Hand-over after the visit to the pond and pool rental firm

They rent out model boats by the half hour, at indoor pools and small lakes, and want a radio-controlled model submarine of the 900 mm class. Hirers are 14 and over and drive hard. An attendant does the rest. The submarine must go down and come up while standing still, since many pools are too short for a run-up.

What they need:
- 1,000 boats a year, including their sister sites.
- It fits their transport boxes, 1,000 x 250 x 220 mm inside, and weighs under 5 kg.
- Depth 3 m, in lake water with sand or in chlorinated water.
- About 1 m/s under water, so a hirer can walk alongside. It will hit walls at that speed.
- From floating to fully under within 30 s, at rest.
- It comes up by itself if the radio signal is lost or water gets in.
- Their charging benches are 6 V. They reckon on 35 W of draw and want 1.2 hours on a charge.
- It works with their 40 MHz six-channel transmitters.
- Switched on and off between hires without being opened. If staff have to open it, one common hand tool must do.
- Replacement batteries vary in weight, so staff must be able to restore the boat's balance on site.

Price: they will pay 450 euros a boat ex works, without transmitter and charger. Tooling has to be earned back within three years.

For whoever takes this on: we are a general model and small-appliance maker. We have assembly, a paint line, printing, lathes and mills, sheet-metal work, routing and plastics moulding. Regular suppliers cover castings, gears, rubber, springs, extrusions, circuit boards, textiles and catalogue parts.

The designer's answer:

## What standing still under water asks for

A submarine that only steers itself down needs speed. This one has to change its weight, and at rest under water its weight must equal its displacement within a few grams. So displacement comes first. The other cases are 3 m of water (0.03 MPa), a wall at 1 m/s, and staff opening the hull day after day.

## A dry tube with wet ends

Sealing the whole boat shape would need a long, curved joint. I keep only the middle dry, in a round tube, and let bow, stern, deck and sail flood. Their 2 mm ABS shells and 1.5 mm deck then carry no pressure, and a cracked nose doesn't sink the boat.

The tube is PVC pipe, 100 x 3 mm and 350 mm long, which displaces 2.75 l. With caps, shells and foam the boat comes to about 4.1 kg. The same boat on 110 mm pipe would displace 1.21 times as much, 5.0 kg, which is the whole limit. On 90 mm pipe with a 3 mm wall the bore's radius is 42 mm, while the lower corners of the batteries, lying below the axis, stand at 43.9 mm.

Collapse pressure is 2E/(1-ν²)·(t/D)³, or 7,000 MPa x (3/97)³ = 0.2 MPa, seven times the load. Raw pipe varies in bore, so both ends are bored to 94.6 mm for 18 mm.

## Batteries that are also ballast

Two sealed lead batteries, 6 V and 3.5 Ah, lie in line under the tray. Lithium cells would be lighter, but the weight saved would have to go back in as lead, at a higher price. The 450 euros spoke for lead batteries, but these fall short of the 1.2 hours. Low in the hull, they also keep the boat upright. They may give off gas, so they are charged with the hull open.

Fixed lead bars sit in the keel. Sixteen 10 g plates on two studs, 224 mm apart, are the staff's adjustment for weight and level. Hexagon nuts would call for a spanner beside the screwdriver, so theirs are knurled brass and turned by hand. The batteries lie 5.2 mm above the studs' axes, and nuts of 8 mm diameter clear them by 1.2 mm. A rubber washer under each keeps it tight. Should one still work loose, it can come off. Its stud, no longer clamped, can slide √(47² - 38.7²) - 22.5 = 4.2 mm the other way and then ends 18.3 mm from the middle. There the nut leaves it at 18.3 + 3.2 = 21.5 mm, short of the √(47² - 41.2²) = 22.6 mm at which the pipe would stop it. So staff turn all four tight by hand at each charge, when the hull is open anyway.

## Taking on water

The room above the tray is 42 mm high. A piston tank of 38 mm bore would need 168 mm of stroke for 190 ml, and about as much again for its drive: nearly the whole tube. A latex balloon and the reversible gear pump that fills it take 211 mm together and need no bored cylinder. Diving takes about 110 ml. At 0.6 l/min that is 11 s, and the filling limit of 190 ml takes 19 s.

A stopped gear pump leaks, so a normally closed valve lies in the intake hose, behind a 0.2 mm strainer for the sand. The full balloon presses a switch that stops the pump. Without a signal, or with a wet probe in the bilge, the board opens the valve and pumps out for 30 s. It has its own fuse and regulator, so it still works after a stalled motor has blown the drive's fuse.

## One screw to open the hull

A ring of screws would wear its plastic threads at every charge. Instead, one M5 rod runs from the nose to a brass nut in a crosshead. Two aluminium side rails lead its pull to the stern cap, which carries everything that comes out. An 89 x 3 mm O-ring seals that cap. The gap of 2.55 mm squeezes it by 15%, whatever the rod's tension.

Someone will overtighten it. At 2 N m the rod pulls 2/(0.2 x 0.005) = 2,000 N, some ten times what the greased seal needs to slide home, and PVC would creep under it. So the nut comes home on a brass guide tube round the rod, while the stern flange is still 0.5 mm off the pipe. Further pull stays in rod, knob, nose bush, tube and nut. The tube's 15.6 mm² carry 128 MPa and the 12.1 mm² of its cone 166 MPa, while hard-drawn brass yields at some 400 MPa. The rod's slotted head lies 2 mm inside the nose, so the shells take a wall and not the rod.

## Propeller and motor

At 1 m/s, drag is about ½ x 1,000 x 0.0079 m² x 0.4 = 1.6 N, or 1.6 W. The propeller's guard adds about 500 x (0.00048 m² x 0.8 + 0.0081 m² x 0.01) = 0.23 N, which makes 1.8 W. The shaft gives 0.05 N m at 2,700 rpm, 14 W, which leaves room for the propeller's losses and the flood slots' drag. A pitch of 45 mm gives 2.0 m/s without slip.

A 6 V motor of size 540 drives through 12 and 40 teeth. Coupled directly, the same 46 mm propeller would turn 3.3 times as fast and ask for some 37 times the power. The gear also puts the motor 21 mm below the shaft. Peak tooth load is 0.12/0.016 = 7.5 N, or about 7.5/(5 x 0.8 x 0.35) = 5.4 MPa at the root, easy for an acetal wheel, which bears some 20 MPa for long, on a brass pinion. The 4 mm stainless shaft runs in bronze bushes, behind a lip seal.

## Steering through a sealed wall

Bow planes (±25°), stern plane (±30°) and rudder (±35°) have a standard servo each. At full throw and 1 m/s a tail flap sees about 500 x 0.0034 m² x 1.2 = 2 N at 12 mm, 0.025 N m. Its bellows adds an estimated 5 N at 15 mm, 0.075 N m. At 3 m the water presses on it with about 0.03 x 140 = 4 N more, 0.06 N m. The servo is rated at 0.3 N m, nearly twice the sum. The bow planes pivot near their quarter chord and need less; their 13 mm lever leaves 0.26 N m.

Each pushrod also swings sideways, by 15 x (1 - cos 35°) = 2.7 mm at the rudder. A sliding seal would wear oval, so each rod has a rubber bellows, tied behind a bead on a brass gland. The tail horns stand 27 mm off the axis, outside the propeller's 23 mm radius. A hoop glued into the four fins, 17 mm long and 2 mm thick, guards the propeller from the side. The rods' ends reach out to 35.4 mm, so the hoop runs outside them, with a bore of 37 mm radius. It ends with the blades, 9 mm ahead of the hinges, so a stern plane that swings loose is stopped by the fins, at 106°. A hoop 5 mm longer would take the knock, at 98°.

## How the pieces are made at 1,000 a year

Curved outer pieces and caps are injection-moulded, with 0.6° of draft on most deep walls and side cores for the flood slots. The bow cap is PVC, so that it bonds to the pipe. The deck is vacuum-formed and routed, which needs only a cheap tool. Tray, frames, walls and keel are laser-cut from 3 mm ABS with tabs and notches: no tooling, and they position each other. Nipples, glands and the draw nut are turned from brass.

## Wiring and switching

A latching reed switch under the deck answers to a magnet held behind the sail, so no switch passes through the hull. Each battery has its own 7.5 A fuse; the drive has 10 A. Power leads run inside the port rail, signal leads inside the starboard one. The bow servo stays in the hull and meets the tray through spring contacts. A key lets the tray go home upright only.

## Order of assembly and service

The bow comes first: cap with servo, bellows and guide tube is glued into the pipe, then the upper shell with the bow planes, the lower shell, deck and sail follow. The stern unit is built on its cap: shaft, seal, gear and motor, the loaded tray, then shells, fins with their hoop, propeller and flaps. It slides in and the rod closes it.

For service, a screwdriver turns the rod out of its nut. Pushed when half undone, the rod drives the O-ring out of its seat. Then batteries and trim plates are in the open.

## Check against the brief

The new batteries, the larger reserve of buoyancy, the way up without pump or valve and the bars for the propeller guard's ends, called for below, are not yet in the model that follows. All four hold up its release.

- Box: met, 900 x 208 x 185 mm over planes, fins and sail, in 1,000 x 250 x 220 mm.
- Weight: met, 4.1 kg with its diving water, against 5 kg.
- Depth 3 m: the tube is strong enough, and so are the caps' flat 4 mm floors, at 1.24 x 0.03 x (42/4)² = 4 MPa, or three times that at a hole, against PVC's 50 MPa; tightness is to be tested.
- Sand and chlorinated water: to be tested. The strainer guards pump and valve, but the propeller shaft's aft bush is open to the water. If sand wears it, it needs a seal of its own.
- Speed 1 m/s, and under within 30 s: to be tested. The pump's flow will fall against balloon and depth.
- Wall at 1 m/s: to be tested. The boat brings 2 J, and the water in its flooded ends adds to that. The bow planes stand out 54 mm beyond the hull and are exposed to any glancing blow. What load they and their 3 mm shaft bear must be worked out before release; if it is too little, they must be shortened or made to give way.
- 1.2 hours at 35 W: missed. 42 Wh/35 W is 1.2 h on paper, but small lead batteries give clearly less than their rated charge when emptied in about an hour. Gentler driving stretches it, but two protected lithium iron phosphate batteries of 6.4 V and 4 Ah must take their place: 2 x 4 Ah x 6.4 V = 51 Wh, nearly all of it usable in that time. Room for the lead that makes up their weight, and charging on the 6 V benches, have to be worked out.
- Surfacing by itself: provided, to be tested. It depends on one pump and one valve, and a leak of more than about 110 ml outweighs the emptied tank. A larger reserve, and a way up that needs neither pump nor valve, have to be designed. The lithium batteries' protection could cut off the pump as well, so it must carry a stalled motor until the drive's fuse blows, and the board must bring the boat up before they run flat.
- 6 V charging benches: met with the lead batteries, still open with the lithium ones.
- 40 MHz six-channel radio: the receiver matches their transmitters; reception at 3 m is to be tested.
- Switching from outside, opening with one tool, and trimming by hand once it is open: met. The reed answers a magnet from 20 mm and lies 15 mm below the deck's top.
- Balance on site: provided, in steps of 10 g, 160 g down and 80 g up. Whether that is enough isn't shown until the buyer says how far the batteries' weights vary.
- Price: not costed. Stock pipe, the formed deck and the laser-cut inside serve it; the lithium batteries will add to it. Nor is it shown that the tooling is earned back within three years, or that our shops can make 1,000 boats a year: tool costs and machine hours have to be worked out before release.

Other weak spots: the upper bow shell is glued on, so a broken one is a workshop job; unless the buyer agrees to that, it must be made to screw off. The propeller can cut the fingers of whoever lifts the boat out. Its hoop keeps off a hand that closes round the tail, but a finger still reaches the blades from ahead or astern, so bars must close both ends. Their clearance to the swinging tail rods and their cost in thrust have to be worked out. In any case the attendant switches the boat off with the magnet before lifting it. The hull must be open for charging, so the main O-ring needs grease and clean hands each time.

design.py (build123d, millimetres) builds the pieces and their assembly, and ends with product, the parts list, where each made piece names the folder of its shop programs. Its other words: bodies: what moves as one, the first standing still; joins: how the copies of a body hold; joints: a tree, each at 0 in the pose drawn; after: joints that move first; holds_by: the pair that keeps a setting, or hand, or load; stops: copies that meet at the end of a range; loops: pins that close a linkage; couples: gears, screws, belts and cables; cables: drawn only; order: each copy with the way it comes from, and how far; show: about six seconds of the product at work; stands: false if it is held, hung or bolted down; comes_out: pulls right out; bends: pressed aside as the other moves; yearly: how many are made in a year; spec: the ratings, loads, sizes and flows of such a product; drives: what moves each axis; balances: it walks, flies, swims or balances. Part 1 of 4:

FILE: design.py
"""Radio-controlled model submarine, 900 long, with a pump and a balloon for diving at rest.

Stations (y) count from the nose, heights (z) from the hull's axis, x is to port."""
import math

from build123d import *


# ---- Hull
LENGTH = 900
HULL_R = 50
TUBE_WALL = 3
BORE_R = HULL_R - TUBE_WALL
SHELL = 2
BOW_SEAM, STERN_SEAM, SHELL_END = 235, 590, 843
STERN_GAP = 0.5  # the stern cap's flange stays off the tube, so the closing rod never clamps the plastic
NOSE_R, NOSE_ANGLE = 6.4, 43
BOW_ARCS = [(90, 6), (120, 23)]  # radius, degrees; a third arc runs into the cylinder
STERN_ARC_Y, STERN_ARC_R, STERN_CONE = 610, 560, 12.5
GLUE = 0.05  # bond line
DRAFT = math.tan(math.radians(0.6))
SLOT_LENGTH, SLOT_WIDTH = 21, 5
BOW_SLOTS = [(143 + 30 * k, -26) for k in range(3)]
STERN_SLOTS = [(613 + 31 * k, -11) for k in range(5)]
ROD_EXITS = {1: ((754, -15.5), (790, -19), 8), -1: ((754, -6.7), (780, -8.2), 7.5)}  # side: from, to, width; each pushrod runs free over its whole throw
SHELL_SCREW_Y, SHELL_SCREW_ANGLE = 598, 15
BOW_BOSSES, STERN_BOSSES = (12, 70), (10, 802)  # off centre, station: the lower shells are screwed on from below
BOSS_D, BOSS_PILOT_D, BOSS_WELL_D, BOSS_WALL = 7, 2.8, 7.2, 1.5  # for 3.5 tapping screws
TUBE_SEAT_D, TUBE_SEAT, TUBE_RAMP = 94.6, 18, 2  # both ends are bored, clear of the raw pipe's 93 to 94.3
TUBE_LEAD_IN = (1, 3.5)  # for the O-ring
SADDLE_Y, SADDLE_T = 9, 1.5  # a rib in each bow shell holds the nose bush

# ---- Deck and sail
DECK_Z, DECK_HALF, DECK_EDGE, DECK_BLEND = 53, 34, 3, 5
DECK_FRONT, DECK_END, DECK_TAIL = 177, 717, 85
DECK_LEAN, DECK_RAKE = 11, 45
DECK_WALL = 1.5
VENT_D, VENT_PITCH = 2, 15
VENT_ROWS = [(0, 183, 2), (28, 212, 2), (28, 323, 4), (18, 353, 2), (28, 561, 2), (18, 561, 2),
             (28, 596, 2), (17, 610, 3), (0, 625, 4), (0, 713, 1)]  # off centre, first station, count
SAIL_FLOOD_Y, SAIL_FLOOD, SAIL_VENT_Z, SAIL_VENT_D = 285, (80, 30), 109, 5  # the sail floods through a slot in the deck and vents aft
TONGUE, TONGUE_ROOT, TONGUE_X, TONGUE_Z, TONGUE_PLAY, TONGUE_TAPER = 12, 4, 16, 49, 0.2, 2  # both upper shells reach under the deck
SAIL_Y, SAIL_TOP, STEP_TOP = 288, 114, 77
TOWER_FOOT, TOWER_HEAD = (21.5, 33, 54), (17, 29, 42)  # half width, length ahead of and behind SAIL_Y
STEP_FOOT, STEP_HEAD = (20.7, 83, 20), (18.9, 79, 18)
SAIL_EDGE, SAIL_BOND = 2.5, 0.15
SAIL_SCREW_Y, SAIL_POST_D = 227, 7
SAIL_PLANE_Z, SAIL_PLANE_TIP = 93, 49
SAIL_PLANE_Y, SAIL_PLANE_CHORD, SAIL_PLANE_SWEEP, SAIL_PLANE_T = 275, 24.5, 4, (4, 2.4)
SAIL_PEGS, SAIL_PEG_D = (282, 290), 2
DECK_GAP = 0.15

# ---- Bow planes
PLANE_Y, PLANE_Z = 148, 12
PLANE_ROOT, PLANE_TIP = 55, 104
PLANE_ROOT_FOIL, PLANE_TIP_FOIL = (-9, 37, 4.4), (-10, 27, 2.6)  # nose from the axis, chord, thickness
BLISTER_FRONT, BLISTER_END, BLISTER_TOP, BLISTER_X = 134, 179, 21, 54.5
PLANE_SHAFT_D, PLANE_SOCKET, PLANE_FLAT = 3, 13, 0.5
LEVER_ARM, LEVER_HUB_D, LEVER_HUB = 13, 9, 8

# ---- Tail
HINGE_Y, HALF_SPAN = 876, 71
AXIS_Z = HALF_SPAN  # the lower fin's tip touches the floor
FIN_T, FIN_ROOT, FIN_ROOT_Y, FIN_TIP_Y, FIN_NOSE = 4.4, 5.5, 823, 836, 14
HUB_D, HUB_FRONT, HUB_END = 15, 826, 851
WINDOW_HALF, WINDOW_Y = 29, 855
HINGE_GAP, LUG_D, LUG_FROM, LUG_TO = 0.5, 6, 65.3, 68.8
FLAP_TAIL_T = 1.2
NOTCH_DEPTH, NOTCH_HALF = 6.5, 4
VEE_Y, VEE_ROOT, VEE_TAIL = 3.2, 5.7, 21
FLAP_PLAY = 0.3
SLEEVE_D, SLEEVE_BORE, SLEEVE_FLANGE, LUG_BORE = 3.2, 2.3, 0.5, 3.3  # each hinge screw is tightened on a sleeve, which turns in the lug
HORN_AT, HORN_T, HORN_TAB_Y, HORN_TAB = 27, 1.9, 10, 12  # at full throw the clevises pass outside the propeller's disc
KEEPER, KEEPER_WALL, KEEPER_FROM = 3, 0.6, 5.5  # a sleeve round the fork of each clevis at the tail
PROP_Y, PROP_HUB_D, PROP_HUB, PROP_PITCH, PROP_BLADES, BLADE_Z = 855, 9, 17, 45, 3, 7.5
BLADE = [(3, 9, 2.6), (8, 12, 2.3), (13, 15, 1.9), (18, 13.5, 1.5), (21.5, 8.5, 1.2), (23, 3, 1)]  # radius, chord, thickness
BLADE_LAND = 0.8
GUARD_Y, GUARD, GUARD_R, GUARD_WALL, GUARD_PLAY = 850, 17, 37, 2, 0.15  # a hoop in slots of the fins, outside the clevises; a loose flap meets the fins first
HINGE_PILOT_D, HINGE_PILOT = 1.7, 10.5

# ---- Caps and closure
FLANGE, CAP_FLOOR = 2, 4
BOW_FACE, STERN_FACE = 202, 676
BOW_SPIGOT, STERN_SPIGOT = 12, 16
BOW_SEAT, STERN_SEAT = 8, 19
SEAT_R = HULL_R - SHELL - GLUE
CAP_MOUTH_R = 42.4
BOW_CUP_R, STERN_CUP_R = 46, (46.2, 43.6)
STERN_FLOOR_R = 40.1
O_RING_BORE, O_RING_CORD = 89, 3
GROOVE_D, GROOVE_W, GROOVE_Y, SEAL_LAND_D = 89.5, 4, 580, 94.3  # the ring is squeezed 15%, and runs in silicone grease
GLAND_D, GLAND_BORE, GLAND_LENGTH, GLAND_SHANK_D = 14, 12, 7.5, 14
GLAND_FLANGE_D, GLAND_FLANGE, BEAD_D, BEAD_Z, BEAD_LAND, BEAD_TIP_D = 17, 1.2, 15.6, 5.8, 0.5, 13.5  # the bellows is tied between flange and bead
EAR_R, EAR_FRONT, EAR_SCREW_YS, EAR_COUNTERSINK_D = 45.8, 526, (534, 564), 10  # two ears of the stern cap carry the side rails
BRASS_TUBE_D, BRASS_TUBE_WALL = 8, 1
GUIDE_D, GUIDE_BORE, GUIDE_CONE = 7, 5.4, 0.6  # the guide tube runs through the bow cap, and its cone is the draw nut's stop
GUIDE_COLLAR_D, GUIDE_COLLAR = 10, 4
NOSE_BUSH_Y, NOSE_BUSH_D, NOSE_BUSH, NOSE_BUSH_BORE, NOSE_SOCKET, NOSE_LEAD_IN = 5, 11, 31, 7.5, 6, (0.5, 1.5)
NOSE_REAMED, NOSE_DRILL_D, NOSE_DRILLED = 21.5, 7.3, 22
NOSE_SEAL_BORE, NOSE_SEAL_CORD, NOSE_SEAL_Y, NOSE_GROOVE_D, NOSE_GROOVE_W = 5, 1.5, 11, 5.1, 2  # a greased piston seal, squeezed 20%
KNOB_D, KNOB_HEAD, KNOB_SHANK, KNOB_THREAD, KNOB_SLOT = 10, 3, 21, 7.5, 1.6
CLOSING_ROD_D, CLOSING_ROD, CLOSING_ROD_GLUED = 5, 255, 6
CROSSHEAD, CROSSHEAD_BORE, CROSSHEAD_SCREWS, CROSSHEAD_THREAD = (10, 16), 9, 9, 10  # length and height of its section
DRAW_FLANGE_D, DRAW_FLANGE, DRAW_PRESS, DRAW_FUNNEL_D = 12, 1.5, 0.04, 7.6
SERVO_PLATE_HALF = 39.6
GUIDE_BOSS_D, GUIDE_BOSS = 16, 14
FLOOR_RIBS, FLOOR_RIB_T = 6, 3  # they lead the main seal's friction and the water's pressure from the boss to the bow cap's wall
LUG_Z, LUG_T = (32, 38), 2  # two lugs of the bow cap set the upper shell upright
STERN_BOSS_D, STERN_BOSS = 15.5, 14
SHELL_PILOT, RIB_R, RIB_W = 9.6, 38, 4  # ribs in the stern cap keep the pilots blind
PLATE_POST, PLATE_POST_Y, PLATE_NOTCH = (14.8, -10), 226, 14  # one screw holds the bow servo's plate in its grooves

# ---- Propeller drive
SHAFT_D, SHAFT_FRONT, SHAFT_END, SHAFT_THREAD, SHAFT_FLAT = 3.96, 657, 865, 4, 0.5
BUSH_BORE, BUSH_SEAT, BUSH_PRESS, BUSH_LENGTH, BUSH_FLANGE = 4.03, 6.2, 0.04, 8, 1
LIP_SEAL_D, LIP_SEAL = 10, 4
SHAFT_LEAD_IN, SHAFT_LEAD_ANGLE, FLAT_RUN_OUT_R = 1.5, 20, 6.35  # for the lip seal
MODULE, PINION_TEETH, GEAR_TEETH, SHIFT, BACKLASH = 0.8, 12, 40, 0.3, 0.08
MESH_PLAY = 0.1
MOTOR_Z = -MODULE * (PINION_TEETH + GEAR_TEETH) / 2 - MESH_PLAY
MOTOR_Y, MOTOR_D, MOTOR_LENGTH = 652, 35.8, 50
MOTOR_SHAFT_D, MOTOR_PILOT, MOTOR_SCREWS = 3.17, 13, 25  # size 540 motor face
GEAR_Y, GEAR_WIDTH, GEAR_HUB_D, GEAR_HUB, GEAR_WEB = 661, 5, 9, 9.9, 2
CLIP_GROOVE_D, CLIP_T = 3.2, 0.6  # DIN 6799
PINION_Y, PINION_HUB_D, PINION_HUB, PINION_WIDTH, PINION_BORE = 655.5, 7.8, 5, 6, 3.2
HOUSING_PLATE, HOUSING_WALL, HOUSING_R = 3, 2, (17.6, 15.6)
POSTS, POST_D = [(0, 25.5), (24, -25), (-24, -25)], 6.5
GEAR_RIM_R = 12.6

# ---- Steering gear
ARM, ARM_T, PIN_HOLE = 15, 2, 2.2
ROD_D, ROD_THREAD_D, ROD_PITCH, ROD_THREAD = 2.7, 3, 0.5, 10  # the wire has the pitch diameter of its rolled thread
SERVO_CASE, SERVO_SPLINE, SERVO_TOP = (40, 20, 36), 10, 5  # standard servo
SERVO_HOLES, SERVO_LUGS, SERVO_LUG_T, SERVO_SEAT = (48, 10), 54, 2.5, 15
SERVO_GROMMET, SERVO_LEAD_Z = (3, 4.4, 3), -36  # the lead leaves the spline's end of the case, near its bottom
SERVO_NOTCH, SERVO_NOTCH_R = (4.5, 5), 2  # depth and width: grommet and lead pass window and rail here
BOW_SERVO, PLANE_SERVO = (26, 245, PLANE_Z - LEVER_ARM + ARM), (-HORN_AT, 610, 15.5)
RUDDER_SERVO = (10, 576, -13)
CLEVIS, CLEVIS_W, CLEVIS_GAP, CLEVIS_THREAD = 16, 5.4, 2.2, 6
PIN_D, PIN_GROOVE_D, PIN_CLIP_T = 2, 1.5, 0.4  # DIN 6799
BELLOWS, BELLOWS_WALL, BELLOWS_FOLDS, BELLOWS_GRIP = 31, 0.8, 4, 0.3  # from the cap's face to its end; both cuffs are stretched by the grip
BELLOWS_CUFF, BELLOWS_TIP, BELLOWS_R, BELLOWS_TAPER = 5, 3.6, (4.8, 8.9), 0.15  # inside radius at root and crest, less the taper for each flank
COLLAR_D, COLLAR_BORE, COLLAR_SEAT, COLLAR_FLANGE_D, COLLAR_FLANGE = 5, 3.1, 4.2, 7, 1  # a spool on each rod takes the narrow cuff
TIE_W, TIE_T = 2.5, 0.8
COUPLING_Y, COUPLING_D, COUPLING, COUPLING_SCREWS = 722, 8, 14, 7
CRANK_FRONT, CRANK_END, CRANK_R = 739, 850, 12
LEVER_SCREW_Z = 5
LEVER_TIP_R, LEVER_BORE = 2.8, 3.1
COUPLING_BORE = 2.8
RAIL = (7.4, 18, 4)  # a strip behind each servo lug, which doubles the screws' grip

# ---- Tray and what it carries
PLATE = 3
TRAY_Z, TRAY_HALF, TRAY_TONGUE, TRAY_END = 2, 38.5, 35, 650
TRAY_TOP = TRAY_Z + PLATE
SIDE_RAIL_X, SIDE_RAIL_T, SIDE_RAIL_H, SIDE_RAIL_NOSE = 40.5, 1.9, 28, (8, 5)  # outer face, sheet, height, ramp at the front
SIDE_TAB, SIDE_TABS, SIDE_TAB_PITCH = 12, 5, 66
TRAY_SCREW_D, CLINCH_HOLE = 4, 5.4  # M4 in a clinch nut
BULKHEAD_R, FRAME_R = 45.8, 44.5  # only bulkhead and keel touch the tube
BULKHEAD_Y, FRAME_YS, WALL_YS = 276.5, (414.5, 552.5), (349, 465)
KEEL_HALVING_Z, KEEL_NOSE, KEEL_SLOT_Z, KEEL_SLOT = -39, 12, -40, 2.5
KEY_Z, KEY_H, KEY_REACH, KEY_PLAY = 34.5, 7, 10, 1  # a key on the bow servo's plate enters the bulkhead, so the tray goes home upright only
CONTACT_AT, CONTACT_BLOCK, CONTACT_PAD, CONTACT_PITCH, CONTACT_REACH = (-2, 32), (20, 8, 8), (16, 1.6, 9), 5, 3
TAB_X, TAB_W, TAB_PLAY = 20, 14, 0.2
PILOT_D = 2.3  # for 2.9 tapping screws
BATTERY, BATTERY_YS = (60, 134, 34), (347, 485)
BATTERY_TAB, TAB_FROM_END, TAB_PITCH, TAB_RISE = (0.8, 7.5, 4.8), 8, 14, 3.2  # 4.8 mm blades, bent to lie along the case
BOOT, BOOT_NOSE, FUSE_LINK_D, FUSE_LINK = (5.8, 22, 8), 1.5, 4, 14  # an insulated receptacle, and how far it reaches past the tab's root
LEAD_W, LEAD_T, LEAD_LENGTHS, LEAD_YS = 25, 5, (65, 60), (350, 462)  # the fixed bars lie in notches of the keel
TRIM_PLATE, TRIM_PLATES, TRIM_STUD = (36, 10, 2.5), 4, 45  # lead plates of 10 g, and how many lie on each flank of the keel; there is room for six
TRIM_YS, TRIM_SLIDE, TRIM_HOLE = (298.5, 522.5), 10, 3.2  # the aft stack slides this far each way
TRIM_NUT, TRIM_WASHER = (8, 3.2), 0.8  # diameter and height; it clears battery and tube with six plates too
FLOAT_R, FLOAT_Z, FLOAT_T, FLOAT_NOTCH = 40, 10, 25, 12
TAIL_FLOAT, TAIL_FLOAT_TOP = 50, (37, 25)
STRAP_W, STRAP_T, STRAP_YS = 10, 1, (323, 365, 440, 485)
SWITCH_Z, SWITCH = 38, (28, 6, 6)  # close under the deck, just behind the sail
BOARD_AT, BOARD, BOARD_T, BOARD_HOLES, SPACER = (10, 315), (50, 62), 1.6, (42, 54), 5
RECEIVER_AT, RECEIVER = (-27, 299), (22, 34, 12)
ESC_Z, ESC = -28, (36, 11, 20)
MOTOR_PLUG_Z, MOTOR_PLUG, MOTOR_SOCKET, MOTOR_PINS, PLUG_GRIP = -23.5, (7, 5.2, 10.2), (5, 3.8, 8.6), 5, 0.03  # XT30
PUMP_AT, PUMP_PORTS, PUMP_FEET = (-8, 505, 20), 13, (32, 42)
VALVE_AT, VALVE_LENGTH, VALVE_LIFT, VALVE_FEET, VALVE_FOOT_X = (26, 505, 16), 34, 1.5, 20, 14
FOOT, COUNTERSINK_D = 4, 6.8  # ISO 10642 M3
SUNK_HEAD = 1.12  # an ISO 10642 head's radius, in diameters of its thread
HOSE_D, HOSE_BORE, BARB_D, BARB, WATER_BORE = 6, 4, 4.4, 9, 2.5
RIDGE_D, RIDGE, BARB_TIP_D = 4.9, 3, 3.7
STRAINER_D, STRAINER, STRAINER_SOCKET = 11, 20, 8
NIPPLE_D, NIPPLE, NIPPLE_FLANGE_D, NIPPLE_FLANGE = 8, 12, 11, 2
TIE_GROOVE = (2, 3, 0.4)  # from the end, width, depth
BALLOON, BALLOON_WALL = (66, 96, 33), 0.5
TANK_SWITCH_AT, TANK_WINDOW, TANK_WINDOW_Z = (-21, 338.5, 18.5), (6, 20), 21  # between its screws; its roller reaches through the front wall to the balloon
SWITCH_PLATE, SWITCH_PLATE_TAB = (15, 25), 8
PROBE_Y, PROBE, PROBE_PIN_D, PROBE_PINS, PROBE_TIP_Z = 403, (4, 14, 8), 1, 6, -45.5  # about 10 ml in the bilge wet its pins
PLANE_PLATE, PLANE_PLATE_TAB, PLANE_PLATE_TOP = 60, 48, 30
POWER_WAY, SIGNAL_WAY, PLUG_WAY = (308.5, 32, 3), (-27, 561), (9, 4)  # station, length and depth of a notch; place of a slot; room for a servo's plug
PROBE_WAY, CORNER_WAY, CORNER_WAY_XS = (331, 6, 3), (20, 36), (30, 33)  # a notch to starboard; the way at each corner of frames and of tank walls
POWER_D, LOOM_XS, LOOM_ZS = 2.4, (32.4, 35), (0.7, -1.9)  # four power leads run aft close under the tray, above the receptacles
LOOM_TIE_YS, LOOM_SLOT = (378, 429, 472), (2.2, 3.5)

# ---- Bought units
MOTOR_SHAFT, MOTOR_FLAT, MOTOR_TAB_X = 14.5, 1.15, 13
PUMP_HEAD, PUMP_LANTERN, PUMP_MOTOR_D, PUMP_LENGTH = (24, 12, 28), 12, 24.4, 55
VALVE_D, VALVE_SEAT, VALVE_PLUNGER, VALVE_PLUNGER_D = 16, 8, 16, 7
MICROSWITCH, MICROSWITCH_HOLES, MICROSWITCH_BASE, MICROSWITCH_TAGS = (19.8, 10.2, 6.4), 9.5, 2.9, 3.3  # subminiature microswitch
ROLLER_PIVOT, ROLLER_ARM, ROLLER_D, ROLLER_W, ROLLER_ANGLE, ROLLER_SWING = (-8, 8.5), 14.5, 4.8, 3.2, 35, 22

# ---- The dive board's plugs: the place of pin 1, and the step to the next pin
PLUGS = {"battery 1": (15, 295, 3.96), "battery 2": (15, 305, 3.96), "speed controller": (15, 321, -5), "switch": (-11, 305, 1.25),
         "pump": (22, 330, 2.5), "valve": (22, 339, 2), "receiver": (-11, 329, 2.54), "tank switch": (-0.5, 340.5, 1.25), "probe": (4, 341, 1.5)}

# ---- Worked out: skin
TUBE_FRONT, TUBE_END = BOW_SEAM + FLANGE, STERN_SEAM - FLANGE - STERN_GAP
DECK_LENGTH = STERN_SEAM - BOW_SEAM - 2 * DECK_GAP
FLAP_CHORD = LENGTH - HINGE_Y
FLAP_END = LUG_FROM - FLAP_PLAY - SLEEVE_FLANGE
SLEEVE = LUG_TO + FLAP_PLAY - FLAP_END

# ---- Worked out: caps and closure
SERVO_PLATE_X = BOW_SERVO[0] - SERVO_SEAT - PLATE  # inner face of the bow servo's plate
BOW_GLAND = (BOW_SERVO[0], BOW_SERVO[2] - ARM)
GUIDE_FRONT = NOSE_BUSH_Y + NOSE_BUSH - NOSE_SOCKET
GUIDE_END = BULKHEAD_Y - DRAW_FLANGE - CROSSHEAD[0] + (DRAW_FUNNEL_D - GUIDE_D) / 2 + GUIDE_CONE
COLLAR_Z = BELLOWS - COLLAR_SEAT / 2  # from a cap's face to the middle of the rod's collar
PLANE_ROD_SLOPE = math.atan2(PLANE_SERVO[2], HINGE_Y - PLANE_SERVO[1])
PLANE_GLAND = (-HORN_AT, PLANE_SERVO[2] - ARM - (STERN_FACE + COLLAR_Z - PLANE_SERVO[1]) * math.tan(PLANE_ROD_SLOPE))
RUDDER_GLAND = (RUDDER_SERVO[0] + ARM, RUDDER_SERVO[2])
INTAKE = (VALVE_AT[0], VALVE_AT[2])
FLOOR_Y = STERN_FACE - CAP_FLOOR
STERN_TUBE_FRONT = FLOOR_Y + LIP_SEAL + 2 + BUSH_FLANGE
KNOB_SHANK_D = NOSE_BUSH_BORE - 0.1
KNOB_DRILLED = KNOB_THREAD + 2.5
KNOB_Y, KNOB_LENGTH = NOSE_BUSH_Y - KNOB_HEAD, KNOB_HEAD + KNOB_SHANK  # the head lies sunk in the nose, so the shells take a bump
CROSSHEAD_HALF, CROSSHEAD_Y = SIDE_RAIL_X - SIDE_RAIL_T, BULKHEAD_Y - DRAW_FLANGE - CROSSHEAD[0] / 2

# ---- Worked out: propeller drive
SHAFT_LENGTH = SHAFT_END - SHAFT_FRONT
CLIP_Y = GEAR_Y - CLIP_T - 0.05
THREAD_Y = HUB_END + BUSH_FLANGE + 0.9  # the thread runs out under the washer
SHAFT_FLAT_END = GEAR_Y + GEAR_HUB + 0.1

# ---- Worked out: steering gear
PLANE_SHAFT = 2 * (PLANE_ROOT + PLANE_SOCKET)
PLANE_FLATS = [(-PLANE_SHAFT / 2, -PLANE_ROOT), (BOW_SERVO[0] - 8, BOW_SERVO[0]), (PLANE_ROOT, PLANE_SHAFT / 2)]
ROD_INSET = CLEVIS - CLEVIS_THREAD  # from a clevis pin to the rod's end
BOW_ROD = BOW_SERVO[1] - PLANE_Y - 2 * ROD_INSET
PLANE_RODS = [run / math.cos(PLANE_ROD_SLOPE) - ROD_INSET for run in (COUPLING_Y - PLANE_SERVO[1], HINGE_Y - COUPLING_Y)]  # inner, outer
INNER_ROD = COUPLING_Y - RUDDER_SERVO[1] - ROD_INSET
CRANK_OFFSET = (ARM - RUDDER_GLAND[0], -HORN_AT - RUDDER_GLAND[1])
CRANK = math.hypot(*CRANK_OFFSET)
OUTER_ROD = [(0, 0), (CRANK_FRONT - COUPLING_Y, 0), (CRANK_END - COUPLING_Y, CRANK), (HINGE_Y - ROD_INSET - COUPLING_Y, CRANK)]

# ---- Worked out: tray and frames
TRAY_FRONT = BULKHEAD_Y + PLATE
TRAY_SHOULDER = EAR_SCREW_YS[0] - 6
SIDE_RAIL_FRONT, SIDE_RAIL_END = CROSSHEAD_Y - CROSSHEAD[0] / 2 - 1, STERN_SEAM - FLANGE - STERN_SPIGOT - 0.5
SIDE_TAB_YS = [TRAY_FRONT + SIDE_TAB / 2 + k * SIDE_TAB_PITCH for k in range(SIDE_TABS)]
BATTERY_BOTTOM = TRAY_Z - BATTERY[2]
TRIM_Z = BATTERY_BOTTOM - TAB_PLAY - TRIM_PLATE[1] / 2  # the battery over them keeps the plates from turning
TRIM_STACK = PLATE / 2 + TRIM_PLATES * TRIM_PLATE[2]
LOOM_SIDES = (LOOM_XS[0] - POWER_D / 2, LOOM_XS[1] + POWER_D / 2)
SWITCH_PLATE_X = TANK_SWITCH_AT[0] - MICROSWITCH[2] / 2 - PLATE
SERVO_WINDOW = (SERVO_CASE[0] + 0.6, SERVO_CASE[1] + 0.6)
SERVO_MIDDLE = SERVO_CASE[0] / 2 - SERVO_SPLINE  # from the spline to the middle of the case
RAIL_PILOTS = [(0, k * SERVO_HOLES[1] / 2) for k in (1, -1)]
PLANE_PLATE_X = PLANE_SERVO[0] + SERVO_SEAT
BOARD_SCREWS = [(BOARD_AT[0] + i * BOARD_HOLES[0] / 2, BOARD_AT[1] + k * BOARD_HOLES[1] / 2) for i in (-1, 1) for k in (-1, 1)]
PUMP_SCREWS = [(PUMP_AT[0] + k * PUMP_FEET[0] / 2, PUMP_AT[1] + PUMP_FEET[1]) for k in (-1, 1)]
VALVE_SCREWS = [(VALVE_AT[0] - VALVE_FOOT_X, VALVE_AT[1] + VALVE_LENGTH / 2 + k * VALVE_FEET / 2) for k in (-1, 1)]
SUNK_SCREWS = BOARD_SCREWS + PUMP_SCREWS + VALVE_SCREWS
OUTLET = (PUMP_AT[0], PUMP_AT[2] - PUMP_PORTS / 2)
INLET = (PUMP_AT[0], PUMP_AT[2] + PUMP_PORTS / 2)

# ---- Worked out: bought parts
TAB_ROOTS = [(BATTERY[0] / 2 + TAB_RISE, BATTERY[1] / 2 - TAB_FROM_END, k * TAB_PITCH / 2) for k in (-1, 1)]  # plus lies low, away from rail and leads; then minus
ROLLER_HINGE = (TANK_SWITCH_AT[0], TANK_SWITCH_AT[1] + ROLLER_PIVOT[1], TANK_SWITCH_AT[2] + ROLLER_PIVOT[0])
INTAKE_HOSE = (VALVE_AT[1] + VALVE_LENGTH + 1, FLOOR_Y - NIPPLE_FLANGE - 1)
TANK_HOSE = (WALL_YS[1] + PLATE + NIPPLE_FLANGE + 1, PUMP_AT[1] - 1)
BEND_SPAN, BEND_LEG = math.dist(INLET, INTAKE), BARB + 1
BALLOON_NECK_Y = WALL_YS[1] - 1
BALLOON_Y, BALLOON_Z = BALLOON_NECK_Y - NIPPLE - BALLOON[1] / 2 + 2, TRAY_TOP + STRAP_T + BALLOON[2] / 2

# ---- Worked out: assembly
AFT, FORE, PORT, STARBOARD, ABOVE, BELOW = (0, 1, 0), (0, -1, 0), (1, 0, 0), (-1, 0, 0), (0, 0, 1), (0, 0, -1)
ROD_WAY = (0, math.cos(PLANE_ROD_SLOPE), -math.sin(PLANE_ROD_SLOPE))
ROD_BACK, ROD_UP = (0, -ROD_WAY[1], -ROD_WAY[2]), (0, -ROD_WAY[2], ROD_WAY[1])
CRANK_WAY = (CRANK_OFFSET[0] / CRANK, 0, CRANK_OFFSET[1] / CRANK)
BOW_PINS = (BOW_SERVO[0], BOW_SERVO[1], BOW_GLAND[1]), (BOW_SERVO[0], PLANE_Y, BOW_GLAND[1])
PLANE_PINS = (-HORN_AT, PLANE_SERVO[1], PLANE_SERVO[2] - ARM), (-HORN_AT, HINGE_Y, -ARM)
RUDDER_PINS = (RUDDER_GLAND[0], RUDDER_SERVO[1], RUDDER_GLAND[1]), (ARM, HINGE_Y, -HORN_AT)
BOARD_Z = TRAY_TOP + SPACER
BATTERY_Z = TRAY_Z - BATTERY[2] / 2
LEAD_Z = BATTERY_BOTTOM - LEAD_T / 2
CONTACT_Y = BULKHEAD_Y - CONTACT_PAD[1]  # the pad's face
POWER_X = TRAY_HALF - POWER_WAY[2] + POWER_D / 2
PROBE_X, PROBE_Z = -(PLATE + PROBE[0]) / 2, BATTERY_BOTTOM - 1 - PROBE[2] / 2
ESC_Y = FRAME_YS[1] + PLATE + ESC[1] / 2
PAD_Z = BOARD_Z + BOARD_T
GEAR_RATIO = GEAR_TEETH / PINION_TEETH


# ======== Shapes that several pieces share

UP = (Align.CENTER, Align.CENTER, Align.MIN)
DOWN = (Align.CENTER, Align.CENTER, Align.MAX)


def tan(degrees):
    return math.tan(math.radians(degrees))


def across(y):
    """A sketch plane square to the hull's axis: its x is x, its y is z, and it faces forward."""
    return Plane(origin=(0, y, 0), x_dir=(1, 0, 0), z_dir=(0, -1, 0))


def foil(nose, chord, thick, tail, fullest=None):
    """A symmetric section along x: an elliptic nose, then straight flanks to a blunt tail."""
    fullest = fullest or 0.3 * chord
    with BuildSketch() as section:
        with BuildLine():
            arc = EllipticalCenterArc((nose + fullest, 0), fullest, thick / 2, 90, arc_size=180)
            Polyline(arc @ 1, (nose + chord, -tail / 2), (nose + chord, tail / 2), arc @ 0)
        make_face()
    return section.sketch


def oval(half, front, front_y, rear, rear_y):
    """A plan outline: two half ellipses about their stations, with straight sides between them."""
    with BuildSketch() as outline:
        with BuildLine():
            EllipticalCenterArc((0, front_y), half, front, 180, arc_size=180)
            EllipticalCenterArc((0, rear_y), half, rear, 0, arc_size=180)
            if rear_y > front_y:
                Line((half, front_y), (half, rear_y))
                Line((-half, front_y), (-half, rear_y))
        make_face()
    return outline.sketch


def vents(start, end):
    """The deck's vent holes between two stations, counted from the first."""
    rows = {(side * x, y + k * VENT_PITCH) for x, y, count in VENT_ROWS for k in range(count) for side in (1, -1)}
    return [(x, y - start) for x, y in sorted(rows) if start < y < end]


# ======== Skin

def bow_body(side, inset=0.0, past=0.0):
    """The upper (1) or lower (-1) half of the bow, or of the room that lies inset under its skin."""
    point, slope, arcs = Vector(NOSE_R, 0), NOSE_ANGLE, []
    with BuildPart() as body:
        with BuildSketch():
            with BuildLine():
                for arc in [*BOW_ARCS, None]:
                    radius, turn = arc or ((HULL_R - point.X) / (1 - math.cos(math.radians(slope))), slope)
                    centre = point - Vector(radius, 0).rotate(Axis.Z, -slope)
                    arcs.append(CenterArc(centre, radius - inset, -slope, turn))
                    slope -= turn
                    point = centre + Vector(radius, 0).rotate(Axis.Z, -slope)
                Polyline(arcs[-1] @ 1, (HULL_R - inset, BOW_SEAM + past), (0, BOW_SEAM + past), (0, (arcs[0] @ 0).Y), arcs[0] @ 0)
            make_face()
        revolve(axis=Axis((0, 0, 0), (0, -side, 0)), revolution_arc=180)
    return body.part


def stern_body(side, inset=0.0, past=0.0):
    """Half of the stern, with its origin at the stern seam: cylinder, arc and cone."""
    end = SHELL_END - STERN_SEAM - inset
    with BuildPart() as body:
        with BuildSketch():
            with BuildLine():
                arc = CenterArc((HULL_R - STERN_ARC_R, STERN_ARC_Y - STERN_SEAM), STERN_ARC_R - inset, 0, STERN_CONE)
                tip = (arc @ 1).X - (end - (arc @ 1).Y) * tan(STERN_CONE)
                Polyline(arc @ 1, (tip, end), (0, end), (0, -past), (HULL_R - inset, -past), arc @ 0)
            make_face()
        revolve(axis=Axis((0, 0, 0), (0, -side, 0)), revolution_arc=180)
    return body.part


def deck_body(origin, start, end, inset=0.0):
    """The raised deck between two stations, or the room under it."""
    depth = 28
    with BuildPart() as body:
        for drop in (depth, inset):
            half = DECK_HALF + drop * tan(DECK_LEAN) - inset / math.cos(math.radians(DECK_LEAN))
            tail = DECK_TAIL + drop * tan(DECK_RAKE) - inset / math.cos(math.radians(DECK_RAKE))
            with BuildSketch(Plane.XY.offset(DECK_Z - drop)):
                add(oval(half, half, DECK_FRONT + DECK_HALF - origin, tail, DECK_END - DECK_TAIL - origin))
        loft(ruled=True)
        fillet(body.edges().group_by(Axis.Z)[-1], DECK_EDGE - inset)
        with Locations((0, (start + end) / 2 - origin, 0)):
            Box(4 * HULL_R, end - start, 4 * HULL_R, mode=Mode.INTERSECT)
    return body.part


def flank_x(z, inset):
    """Half the width of the room that lies inset under the deck's skin."""
    return DECK_HALF + (DECK_Z - z) * tan(DECK_LEAN) - inset / math.cos(math.radians(DECK_LEAN))


def tongue_plan(seam, way):
    """Two tapered tongues, which point aft (1) or forward (-1) from a shell's seam."""
    out = flank_x(TONGUE_Z, DECK_WALL + TONGUE_PLAY) + 0.1
    corners = [(TONGUE_X, -TONGUE_ROOT), (out, -TONGUE_ROOT), (out, TONGUE / 2), (out - TONGUE_TAPER, TONGUE), (TONGUE_X, TONGUE)]
    with BuildSketch() as plan:
        for side in (1, -1):
            Polygon(*[(side * x, seam + way * y) for x, y in corners][::side * way], align=None)
    return plan.sketch


def tongues(origin, seam, way):
    """They slide between the deck's flanks, and so set shell and deck in line"""
    with BuildPart() as pair:
        with BuildSketch(Plane.XY.offset(TONGUE_Z)):
            add(tongue_plan(seam - origin, way))
        extrude(amount=DECK_Z - TONGUE_Z)
        add(deck_body(origin, seam - 2 * TONGUE, seam + 2 * TONGUE, DECK_WALL + TONGUE_PLAY), mode=Mode.INTERSECT)
    return pair.part


def blister_body(inset=0.0):
    """The root fairings of both bow planes."""
    front, end, top, out = BLISTER_FRONT + inset, BLISTER_END - inset, BLISTER_TOP - inset, BLISTER_X - 1.5 * inset
    with BuildPart() as body:
        with BuildSketch(Plane.YZ):
            with BuildLine():
                arch = ThreePointArc((front + 1, top - 5), (PLANE_Y + 6, top), (end - 1, top - 6))
                Polyline(arch @ 1, (end, 0), (front, 0), arch @ 0)
            make_face()
        extrude(amount=out, both=True)
        with BuildSketch(across(0)):
            Trapezoid(2 * out, 2 * top, 89, align=(Align.CENTER, Align.MIN))
        extrude(amount=-BOW_SEAM, mode=Mode.INTERSECT)
        fillet([e for e in body.edges() if e.center().Z > 1], 2.8 - inset)
    return body.part


def decked(hull, deck, inset):
    """On the upper shells the deck's foot is blended into the skin."""
    with BuildPart() as body:
        add(hull)
        add(deck)
        if not inset:
            fillet(body.edges(Select.NEW), DECK_BLEND)
    return body.part


def upper_bow_body(inset=0.0, past=0.0):
    return decked(bow_body(1, inset, past), deck_body(0, 0, BOW_SEAM + past, inset), inset) + blister_body(inset)


def upper_stern_body(inset=0.0, past=0.0):
    return decked(stern_body(1, inset, past), deck_body(STERN_SEAM, STERN_SEAM - past, LENGTH, inset), inset)


def side_cuts(side, slots, origin, exit_slot=None):
    """What one side core forms in a lower shell: flood slots and a pushrod's exit."""
    with BuildPart() as cuts:
        with BuildSketch(Plane.YZ.offset(side * 15)):
            with Locations(*[(y - origin, z) for y, z in slots]):
                RectangleRounded(SLOT_LENGTH, SLOT_WIDTH, 2)
            if exit_slot:
                (y0, z0), (y1, z1), width = exit_slot
                SlotCenterPoint(((y0 + y1) / 2 - origin, (z0 + z1) / 2), (y1 - origin, z1), width)
        extrude(amount=side * HULL_R)
    return cuts.part


def fin_slot(normal):
    """The way of two opposite fins through the stern shells."""
    with BuildPart() as slot:
        with BuildSketch(Plane(origin=(0, 0, 0), x_dir=(0, 1, 0), z_dir=normal)):
            add(foil(FIN_ROOT_Y + 1 - STERN_SEAM, 2 * FIN_NOSE, FIN_T + 0.4, FIN_T + 0.4, FIN_NOSE - 1))
        extrude(amount=2 * HUB_D, both=True)
    return slot.part


def tail_openings():
    """What opens to the seam at the stern shells' end: the tail hub's seat and the level fins' slots."""
    with BuildPart() as openings:
        with BuildSketch(across(SHELL_END - STERN_SEAM + 1)):
            Circle(HUB_D / 2 + 4 * GLUE)
        extrude(amount=3 * SHELL)
        add(fin_slot((1, 0, 0)))
    return openings.part


def shell_screw_planes(side):
    """Planes on the skin, facing out, at the two screws of one stern shell."""
    ways = [Vector(k, 0, side * tan(SHELL_SCREW_ANGLE)).normalized() for k in (1, -1)]
    return [Plane(origin=way * HULL_R + Vector(0, SHELL_SCREW_Y - STERN_SEAM, 0), x_dir=(0, 1, 0), z_dir=way) for way in ways]


def boss_spots(bosses, origin):
    return [(k * bosses[0], bosses[1] - origin) for k in (1, -1)]


def posts(spots, skin):
    """Two screw posts that hang from an upper shell down to the seam."""
    with BuildPart() as pair:
        with Locations(*spots):
            Cone(BOSS_D / 2, BOSS_D / 2 + HULL_R * DRAFT, HULL_R, align=UP)
        add(skin, mode=Mode.INTERSECT)
        depth = pair.part.bounding_box().max.Z - 2 * SHELL
        with Locations(*spots):
            Cone(BOSS_PILOT_D / 2 + 0.05, BOSS_PILOT_D / 2 + 0.05 - depth * DRAFT, depth, align=UP, mode=Mode.SUBTRACT)
    return pair.part


def wells(spots, grow=0.0):
    """The room for two screws' heads in a lower shell, or with grow the walls round it."""
    floor, r = 0 if grow else -SHELL, BOSS_WELL_D / 2 + grow
    with BuildPart() as pair:
        with Locations(*[(x, y, floor) for x, y in spots]):
            Cone(r + HULL_R * DRAFT, r, HULL_R, align=DOWN)
            if not grow:
                Cylinder(1.9, SHELL, align=UP)
    return pair.part


def saddle(side):
    """The rib across a bow shell's tip."""
    with BuildPart() as rib:
        with BuildSketch(Plane.YZ):
            with Locations((SADDLE_Y, 0)):
                Trapezoid(SADDLE_T + 2 * NOSE_BUSH * DRAFT, NOSE_BUSH, 89.4, rotation=90 + 90 * side, align=(Align.CENTER, Align.MAX))
        extrude(amount=NOSE_BUSH, both=True)
        add(bow_body(side, SHELL - 0.2), mode=Mode.INTERSECT)
    return rib.part


def make_upper_bow_shell(drilled=True):
    with BuildPart() as shell:
        add(upper_bow_body())
        add(upper_bow_body(SHELL, past=1), mode=Mode.SUBTRACT)
        add(posts(boss_spots(BOW_BOSSES, 0), bow_body(1, SHELL - 0.2)))
        add(tongues(0, BOW_SEAM, 1))
        add(saddle(1))
        with BuildSketch(across(0)):  # the knob's recess and the seat of the nose bush
            Circle(NOSE_BUSH_D / 2 + GLUE)
        extrude(amount=-NOSE_BUSH, mode=Mode.SUBTRACT)
        with Locations((0, SAIL_SCREW_Y, DECK_Z)):  # post under the sail's step
            post = STEP_TOP - SHELL - DECK_Z
            Cone(SAIL_POST_D / 2 + post * DRAFT, SAIL_POST_D / 2, post, align=UP)
            Cone(1.25, 1.45, post, align=UP, mode=Mode.SUBTRACT)
        with BuildSketch(Plane.XY.offset(DECK_Z)):
            with Locations(*vents(0, BOW_SEAM)):
                Circle(VENT_D / 2)
        extrude(amount=-4 * SHELL, mode=Mode.SUBTRACT)
        if drilled:
            with BuildSketch(Plane.YZ):
                with Locations((PLANE_Y, PLANE_Z)):
                    Circle(PLANE_SHAFT_D / 2 + 0.05)
            extrude(amount=PLANE_ROOT, both=True, mode=Mode.SUBTRACT)
    return shell.part


def make_lower_bow_shell():
    with BuildPart() as shell:
        add(bow_body(-1))
        add(bow_body(-1, SHELL, past=1), mode=Mode.SUBTRACT)
        add(wells(boss_spots(BOW_BOSSES, 0), BOSS_WALL) & bow_body(-1, SHELL - 0.2))
        add(wells(boss_spots(BOW_BOSSES, 0)), mode=Mode.SUBTRACT)
        add(saddle(-1))
        with BuildSketch(across(0)):
            Circle(NOSE_BUSH_D / 2 + GLUE)
        extrude(amount=-NOSE_BUSH, mode=Mode.SUBTRACT)
        for side in (1, -1):
            add(side_cuts(side, BOW_SLOTS, 0), mode=Mode.SUBTRACT)
    return shell.part


def stern_shell(side, outside, room, drilled):
    """What both stern shells have: the wall, the seat of the tail hub, fin slots and screw holes."""
    with BuildPart() as shell:
        add(outside)
        add(room, mode=Mode.SUBTRACT)
        add(tail_openings(), mode=Mode.SUBTRACT)
        add(fin_slot((0, 0, 1)), mode=Mode.SUBTRACT)
        if drilled:
            with Locations(*shell_screw_planes(side)):
                Hole(1.2, 2 * SHELL)
    return shell.part


def make_upper_stern_shell(drilled=True):
    with BuildPart() as shell:
        add(stern_shell(1, upper_stern_body(), upper_stern_body(SHELL, past=1), drilled))
        add(posts(boss_spots(STERN_BOSSES, STERN_SEAM), stern_body(1, SHELL - 0.2)))
        add(tongues(STERN_SEAM, STERN_SEAM, -1))
        with BuildSketch(Plane.XY.offset(DECK_Z)):
            with Locations(*vents(STERN_SEAM, LENGTH)):
                Circle(VENT_D / 2)
        extrude(amount=-4 * SHELL, mode=Mode.SUBTRACT)
    return shell.part


def make_lower_stern_shell(drilled=True):
    with BuildPart() as shell:
        add(stern_shell(-1, stern_body(-1), stern_body(-1, SHELL, past=1), drilled))
        add(wells(boss_spots(STERN_BOSSES, STERN_SEAM), BOSS_WALL) & stern_body(-1, SHELL - 0.2))
        add(wells(boss_spots(STERN_BOSSES, STERN_SEAM)), mode=Mode.SUBTRACT)
        for side in (1, -1):
            add(side_cuts(side, STERN_SLOTS, STERN_SEAM, ROD_EXITS[side]), mode=Mode.SUBTRACT)
    return shell.part


def make_pressure_tube():
    length, (rise, run), seat = TUBE_END - TUBE_FRONT, TUBE_LEAD_IN, TUBE_SEAT_D / 2
    end = [(BORE_R, TUBE_SEAT + TUBE_RAMP), (seat, TUBE_SEAT), (seat, run), (seat + rise, 0), (HULL_R, 0)]
    with BuildPart() as tube:
        with BuildSketch(Plane.XZ):
            Polygon(*end, *[(r, length - z) for r, z in end[::-1]], align=None)
        revolve(axis=Axis.Z)
    return tube.part


def make_deck():
    with BuildPart() as deck:
        add(deck_body(BOW_SEAM, BOW_SEAM, BOW_SEAM + DECK_LENGTH))
        add(deck_body(BOW_SEAM, BOW_SEAM - 1, STERN_SEAM + 1, DECK_WALL), mode=Mode.SUBTRACT)
        with BuildSketch(across(0)):  # the feet are bevelled to lie on the tube
            Circle(HULL_R + GLUE)
        extrude(amount=-DECK_LENGTH, mode=Mode.SUBTRACT)
        with BuildSketch(Plane.XY.offset(DECK_Z)):
            with Locations(*vents(BOW_SEAM, STERN_SEAM)):
                Circle(VENT_D / 2)
            with Locations((0, SAIL_FLOOD_Y - BOW_SEAM)):
                SlotOverall(*SAIL_FLOOD, rotation=90)
        extrude(amount=-2 * DECK_WALL, mode=Mode.SUBTRACT)
    return deck.part


def sail_block(foot, head, top, inset, past):
    """The tower or the step, with its origin on the deck at the sail's widest station."""
    height = top - DECK_Z
    with BuildPart() as block:
        for z in (-past, height - inset):
            half, front, rear = (a + (b - a) * z / height - inset for a, b in zip(foot, head))
            with BuildSketch(Plane.XY.offset(z)):
                add(oval(half, front, 0, rear, 0))
        loft(ruled=True)
        fillet(block.edges().group_by(Axis.Z)[-1], SAIL_EDGE - inset)
    return block.part


def sail_body(inset=0.0, past=0.0):
    return sail_block(TOWER_FOOT, TOWER_HEAD, SAIL_TOP, inset, past) + sail_block(STEP_FOOT, STEP_HEAD, STEP_TOP, inset, past)


def make_sail(drilled=True):
    with BuildPart() as sail:
        add(sail_body())
        add(sail_body(SHELL, past=1), mode=Mode.SUBTRACT)
        split(bisect_by=Plane.XY.offset(SAIL_BOND))
        with Locations((0, SAIL_SCREW_Y - SAIL_Y, STEP_TOP - DECK_Z)):
            Hole(2, 2 * SHELL)
        if drilled:
            with BuildSketch(Plane.YZ):
                with Locations(*[(y - SAIL_Y, SAIL_PLANE_Z - DECK_Z) for y in SAIL_PEGS]):
                    Circle(SAIL_PEG_D / 2 + GLUE)
            extrude(amount=TOWER_FOOT[0], both=True, mode=Mode.SUBTRACT)
            with Locations(Plane(origin=(0, TOWER_FOOT[2], SAIL_VENT_Z - DECK_Z), z_dir=AFT)):
                Hole(SAIL_VENT_D / 2, TOWER_FOOT[2])
    return sail.part


def make_sail_plane():
    root = TOWER_HEAD[0] - 1
    low = (SAIL_PLANE_Z - SAIL_PLANE_T[0] / 2 - DECK_Z) / (SAIL_TOP - DECK_Z)
    half, front, rear = (a + (b - a) * low for a, b in zip(TOWER_FOOT, TOWER_HEAD))
    with BuildPart() as plane:
        for x, sweep, thick in zip((root, SAIL_PLANE_TIP), (0, SAIL_PLANE_SWEEP), SAIL_PLANE_T):
            with BuildSketch(Plane.YZ.offset(x)):
                add(foil(SAIL_PLANE_Y - SAIL_Y + sweep, SAIL_PLANE_CHORD, thick, 1.2))
        loft(ruled=True)
        with BuildSketch():  # the root fits the tower
            add(oval(half, front, 0, rear, 0))
        extrude(amount=SAIL_PLANE_T[0], both=True, mode=Mode.SUBTRACT)
        with BuildSketch(Plane.YZ.offset(root - 1)):  # pegs
            with Locations(*[(y - SAIL_Y, 0) for y in SAIL_PEGS]):
                Circle(SAIL_PEG_D / 2)
        extrude(amount=5)
    return plane.part


def plane_socket(length):
    """Room for the bow plane shaft's end, whose flat faces aft."""
    with BuildPart() as socket:
        with BuildSketch(Plane.YZ.offset(PLANE_SOCKET)):
            Circle(PLANE_SHAFT_D / 2 + 0.02)
            with Locations((PLANE_SHAFT_D / 2 - PLANE_FLAT + 0.02, 0)):
                Rectangle(PLANE_SHAFT_D, 2 * PLANE_SHAFT_D, align=(Align.MIN, Align.CENTER), mode=Mode.SUBTRACT)
        extrude(amount=-length, taper=-0.55)
    return socket.part


def make_bow_plane():
    with BuildPart() as plane:
        for x, section in ((0, PLANE_ROOT_FOIL), (PLANE_TIP - PLANE_ROOT, PLANE_TIP_FOIL)):
            with BuildSketch(Plane.YZ.offset(x)):
                add(foil(*section, 1))
        loft(ruled=True)
        with BuildSketch():  # boss round the shaft
            Polygon((0, 0), (PLANE_SOCKET + 9, 0), (PLANE_SOCKET + 9, 1), (PLANE_SOCKET + 1, 2.7), (0, 3.1), align=None)
        revolve(axis=Axis.X)
        add(plane_socket(PLANE_SOCKET), mode=Mode.SUBTRACT)
    return plane.part


def make_fin(drilled=True):
    """Span along x, with the origin where the hinge line meets the hull's axis."""
    back = -FIN_T / 2 - HINGE_GAP
    with BuildPart() as fin:
        for x, nose in ((FIN_ROOT, FIN_ROOT_Y - HINGE_Y), (HALF_SPAN, FIN_TIP_Y - HINGE_Y)):
            with BuildSketch(Plane.YZ.offset(x)):
                add(foil(nose, back - nose, FIN_T, FIN_T, FIN_NOSE))
        loft(ruled=True)
        with BuildSketch():  # the propeller's window
            Polygon((0, HUB_END - HINGE_Y), (HUB_D / 2, HUB_END - HINGE_Y), (WINDOW_HALF, WINDOW_Y - HINGE_Y),
                    (WINDOW_HALF, 0), (0, 0), align=None)
            with Locations((GUARD_R - GUARD_PLAY, GUARD_Y - HINGE_Y)):  # and the slot for its guard, open aft
                Rectangle(GUARD_WALL + GUARD * DRAFT + 2 * GUARD_PLAY, HINGE_Y - GUARD_Y, align=(Align.MIN, Align.MIN))
        extrude(amount=FIN_T, both=True, mode=Mode.SUBTRACT)
        with BuildSketch(Plane.YZ.offset(LUG_FROM)):  # hinge lug
            Circle(LUG_D / 2)
            Rectangle(LUG_D, FIN_T, align=(Align.MAX, Align.CENTER))
            if drilled:
                Circle(LUG_BORE / 2, mode=Mode.SUBTRACT)
        extrude(amount=LUG_TO - LUG_FROM)
    return fin.part

def make_hinge_sleeve():
    """The screw clamps its flange, at z = 0, on the flap's end; it is longer than the lug, so the head stays clear"""
    with BuildPart() as sleeve:
        Cylinder(FIN_T / 2, SLEEVE_FLANGE, align=UP)
        Cylinder(SLEEVE_D / 2, SLEEVE, align=UP)
        chamfer(sleeve.edges().sort_by(Axis.Z)[-1], 0.1)
        Hole(SLEEVE_BORE / 2)
    return sleeve.part


def flap(drilled):
    """What rudder and stern plane share: span along x, origin on the hinge line."""
    with BuildPart() as blade:
        with BuildSketch(Plane.YZ):
            with BuildLine():
                nose = CenterArc((0, 0), FIN_T / 2, 90, 180)
                Polyline(nose @ 1, (FLAP_CHORD, -FLAP_TAIL_T / 2), (FLAP_CHORD, FLAP_TAIL_T / 2), nose @ 0)
            make_face()
        extrude(amount=HALF_SPAN, both=True)
        with BuildSketch():
            with Locations((HALF_SPAN, 0), (-HALF_SPAN, 0)):  # room for the fins' lugs
                Rectangle(2 * (HALF_SPAN - FLAP_END), LUG_D + 2 * HINGE_GAP)
            with Locations((-HORN_AT, HORN_TAB_Y)):
                Rectangle(HORN_T + TAB_PLAY, HORN_TAB + TAB_PLAY)
        extrude(amount=FIN_T, both=True, mode=Mode.SUBTRACT)
        if drilled:
            with Locations(*[Plane(origin=(k * FLAP_END, 0, 0), z_dir=(k, 0, 0)) for k in (1, -1)]):
                Hole(HINGE_PILOT_D / 2, HINGE_PILOT)
    return blade.part


def make_rudder(drilled=True):
    with BuildPart() as rudder:
        add(flap(drilled))
        with BuildSketch():  # the notch through which the stern plane's joiner passes
            SlotOverall(2 * NOTCH_DEPTH, 2 * NOTCH_HALF, rotation=90)
        extrude(amount=FIN_T, both=True, mode=Mode.SUBTRACT)
    return rudder.part


def make_stern_plane(drilled=True):
    with BuildPart() as plane:
        add(flap(drilled))
        with BuildSketch():  # the vee in which the rudder swings
            Polygon((-VEE_ROOT, VEE_Y), (VEE_ROOT, VEE_Y), (VEE_TAIL, FLAP_CHORD), (-VEE_TAIL, FLAP_CHORD), align=None)
        extrude(amount=FIN_T, both=True, mode=Mode.SUBTRACT)
    return plane.part


def horn_outline():
    """x along the flap's chord from the hinge line, y out of the flap."""
    def face(x):
        return FIN_T / 2 - (FIN_T - FLAP_TAIL_T) / 2 * x / FLAP_CHORD

    front, back = HORN_TAB_Y - HORN_TAB / 2, HORN_TAB_Y + HORN_TAB / 2
    with BuildSketch() as outline:
        with BuildLine():
            tip = CenterArc((0, ARM), 3.2, 35, 170)
            Polyline(tip @ 1, (2, face(2)), (front, face(front)), (front, -face(back)), (back, -face(back)),
                     (back, face(back)), (back + 3, face(back + 3)), tip @ 0)
        make_face()
        with Locations((0, ARM)):
            Circle(PIN_HOLE / 2, mode=Mode.SUBTRACT)
    return outline.sketch


def make_horn():
    with BuildPart() as horn:
        extrude(horn_outline(), amount=HORN_T)
    return horn.part


def make_tail_hub():
    """Axis along z, from its front face. Four grooves take the fins' roots."""
    length = HUB_END - HUB_FRONT
    with BuildPart() as hub:
        Cone(HUB_D / 2 + length * DRAFT / 2, HUB_D / 2 - length * DRAFT / 2, length, align=UP)
        Cone(BRASS_TUBE_D / 2 + length * DRAFT, BRASS_TUBE_D / 2 + 0.02, length, align=UP, mode=Mode.SUBTRACT)
        for k in range(4):
            for z, open_by in ((0, 0.02), (length, 0.02 + length * DRAFT)):
                with BuildSketch(Plane.XY.offset(z).rotated((0, 0, 90 * k))):
                    with Locations((FIN_ROOT - open_by, 0)):
                        Rectangle(HUB_D, FIN_T + 2 * open_by, align=(Align.MIN, Align.CENTER))
            loft(mode=Mode.SUBTRACT)
    return hub.part


def blade_angle(radius):
    return min(math.degrees(math.atan(PROP_PITCH / (2 * math.pi * radius))), 55)


def blade_section(chord, thick):
    """Face and back are arcs, with a land at each edge."""
    with BuildSketch() as section:
        with BuildLine():
            for side in (1, -1):
                x, y = side * chord / 2, side * BLADE_LAND / 2
                Line((x, -y), (x, y))
                ThreePointArc((x, y), (0, side * thick / 2), (-x, y))
        make_face()
    return section.sketch


def make_propeller(tapped=True):
    """Right-handed, axis along z from its front face."""
    with BuildPart() as blade:
        for radius, chord, thick in BLADE:
            with BuildSketch(Plane.YZ.offset(radius)):
                with Locations((0, BLADE_Z)):
                    add(blade_section(chord, thick), rotation=blade_angle(radius))
        loft()
    with BuildPart() as propeller:
        with BuildSketch(Plane.XZ):
            Polygon((0, 0), (PROP_HUB_D / 2 - BLADE_Z * DRAFT, 0), (PROP_HUB_D / 2, BLADE_Z),
                    (PROP_HUB_D / 2 - (PROP_HUB - BLADE_Z) * DRAFT, PROP_HUB), (0, PROP_HUB), align=None)
        revolve(axis=Axis.Z)
        fillet(propeller.edges().sort_by(Axis.Z)[-1], 3)
        with PolarLocations(0, PROP_BLADES):
            add(blade.part)
        if tapped:
            Cylinder(SHAFT_THREAD / 2, PROP_HUB - 3, align=UP, mode=Mode.SUBTRACT)
        else:
            Cone(1.6, 1.4, PROP_HUB - 3, align=UP, mode=Mode.SUBTRACT)
    return propeller.part


def make_propeller_guard():
    """Axis along z, from its front face. It keeps a hand that closes round the tail off the blades."""
    lean = GUARD * DRAFT
    return lathe_part([(GUARD_R + lean, 0), (GUARD_R + lean + GUARD_WALL, 0), (GUARD_R + GUARD_WALL, GUARD), (GUARD_R, GUARD)])


# ======== Caps and closure

def lathe_part(outline):
    """A piece of revolution about z from its (radius, z) corners."""
    with BuildPart() as piece:
        with BuildSketch(Plane.XZ):
            with BuildLine():
                Polyline(*outline, close=True)
            make_face()
        revolve(axis=Axis.Z)
    return piece.part


def make_gland():
    """The spigot for a bellows, glued into a cap; z = 0 is the cap's outer face. A tied cuff can't pass the bead."""
    bore, shank, flange, seat, bead = (d / 2 for d in (GLAND_BORE, GLAND_SHANK_D, GLAND_FLANGE_D, GLAND_D, BEAD_D))
    return lathe_part([(bore, -CAP_FLOOR), (shank - 0.3, -CAP_FLOOR), (shank, 0.3 - CAP_FLOOR), (shank, 0), (flange, 0), (flange, GLAND_FLANGE),
                       (seat, GLAND_FLANGE), (seat, BEAD_Z), (bead, BEAD_Z), (bead, BEAD_Z + BEAD_LAND), (BEAD_TIP_D / 2, GLAND_LENGTH), (bore, GLAND_LENGTH)])
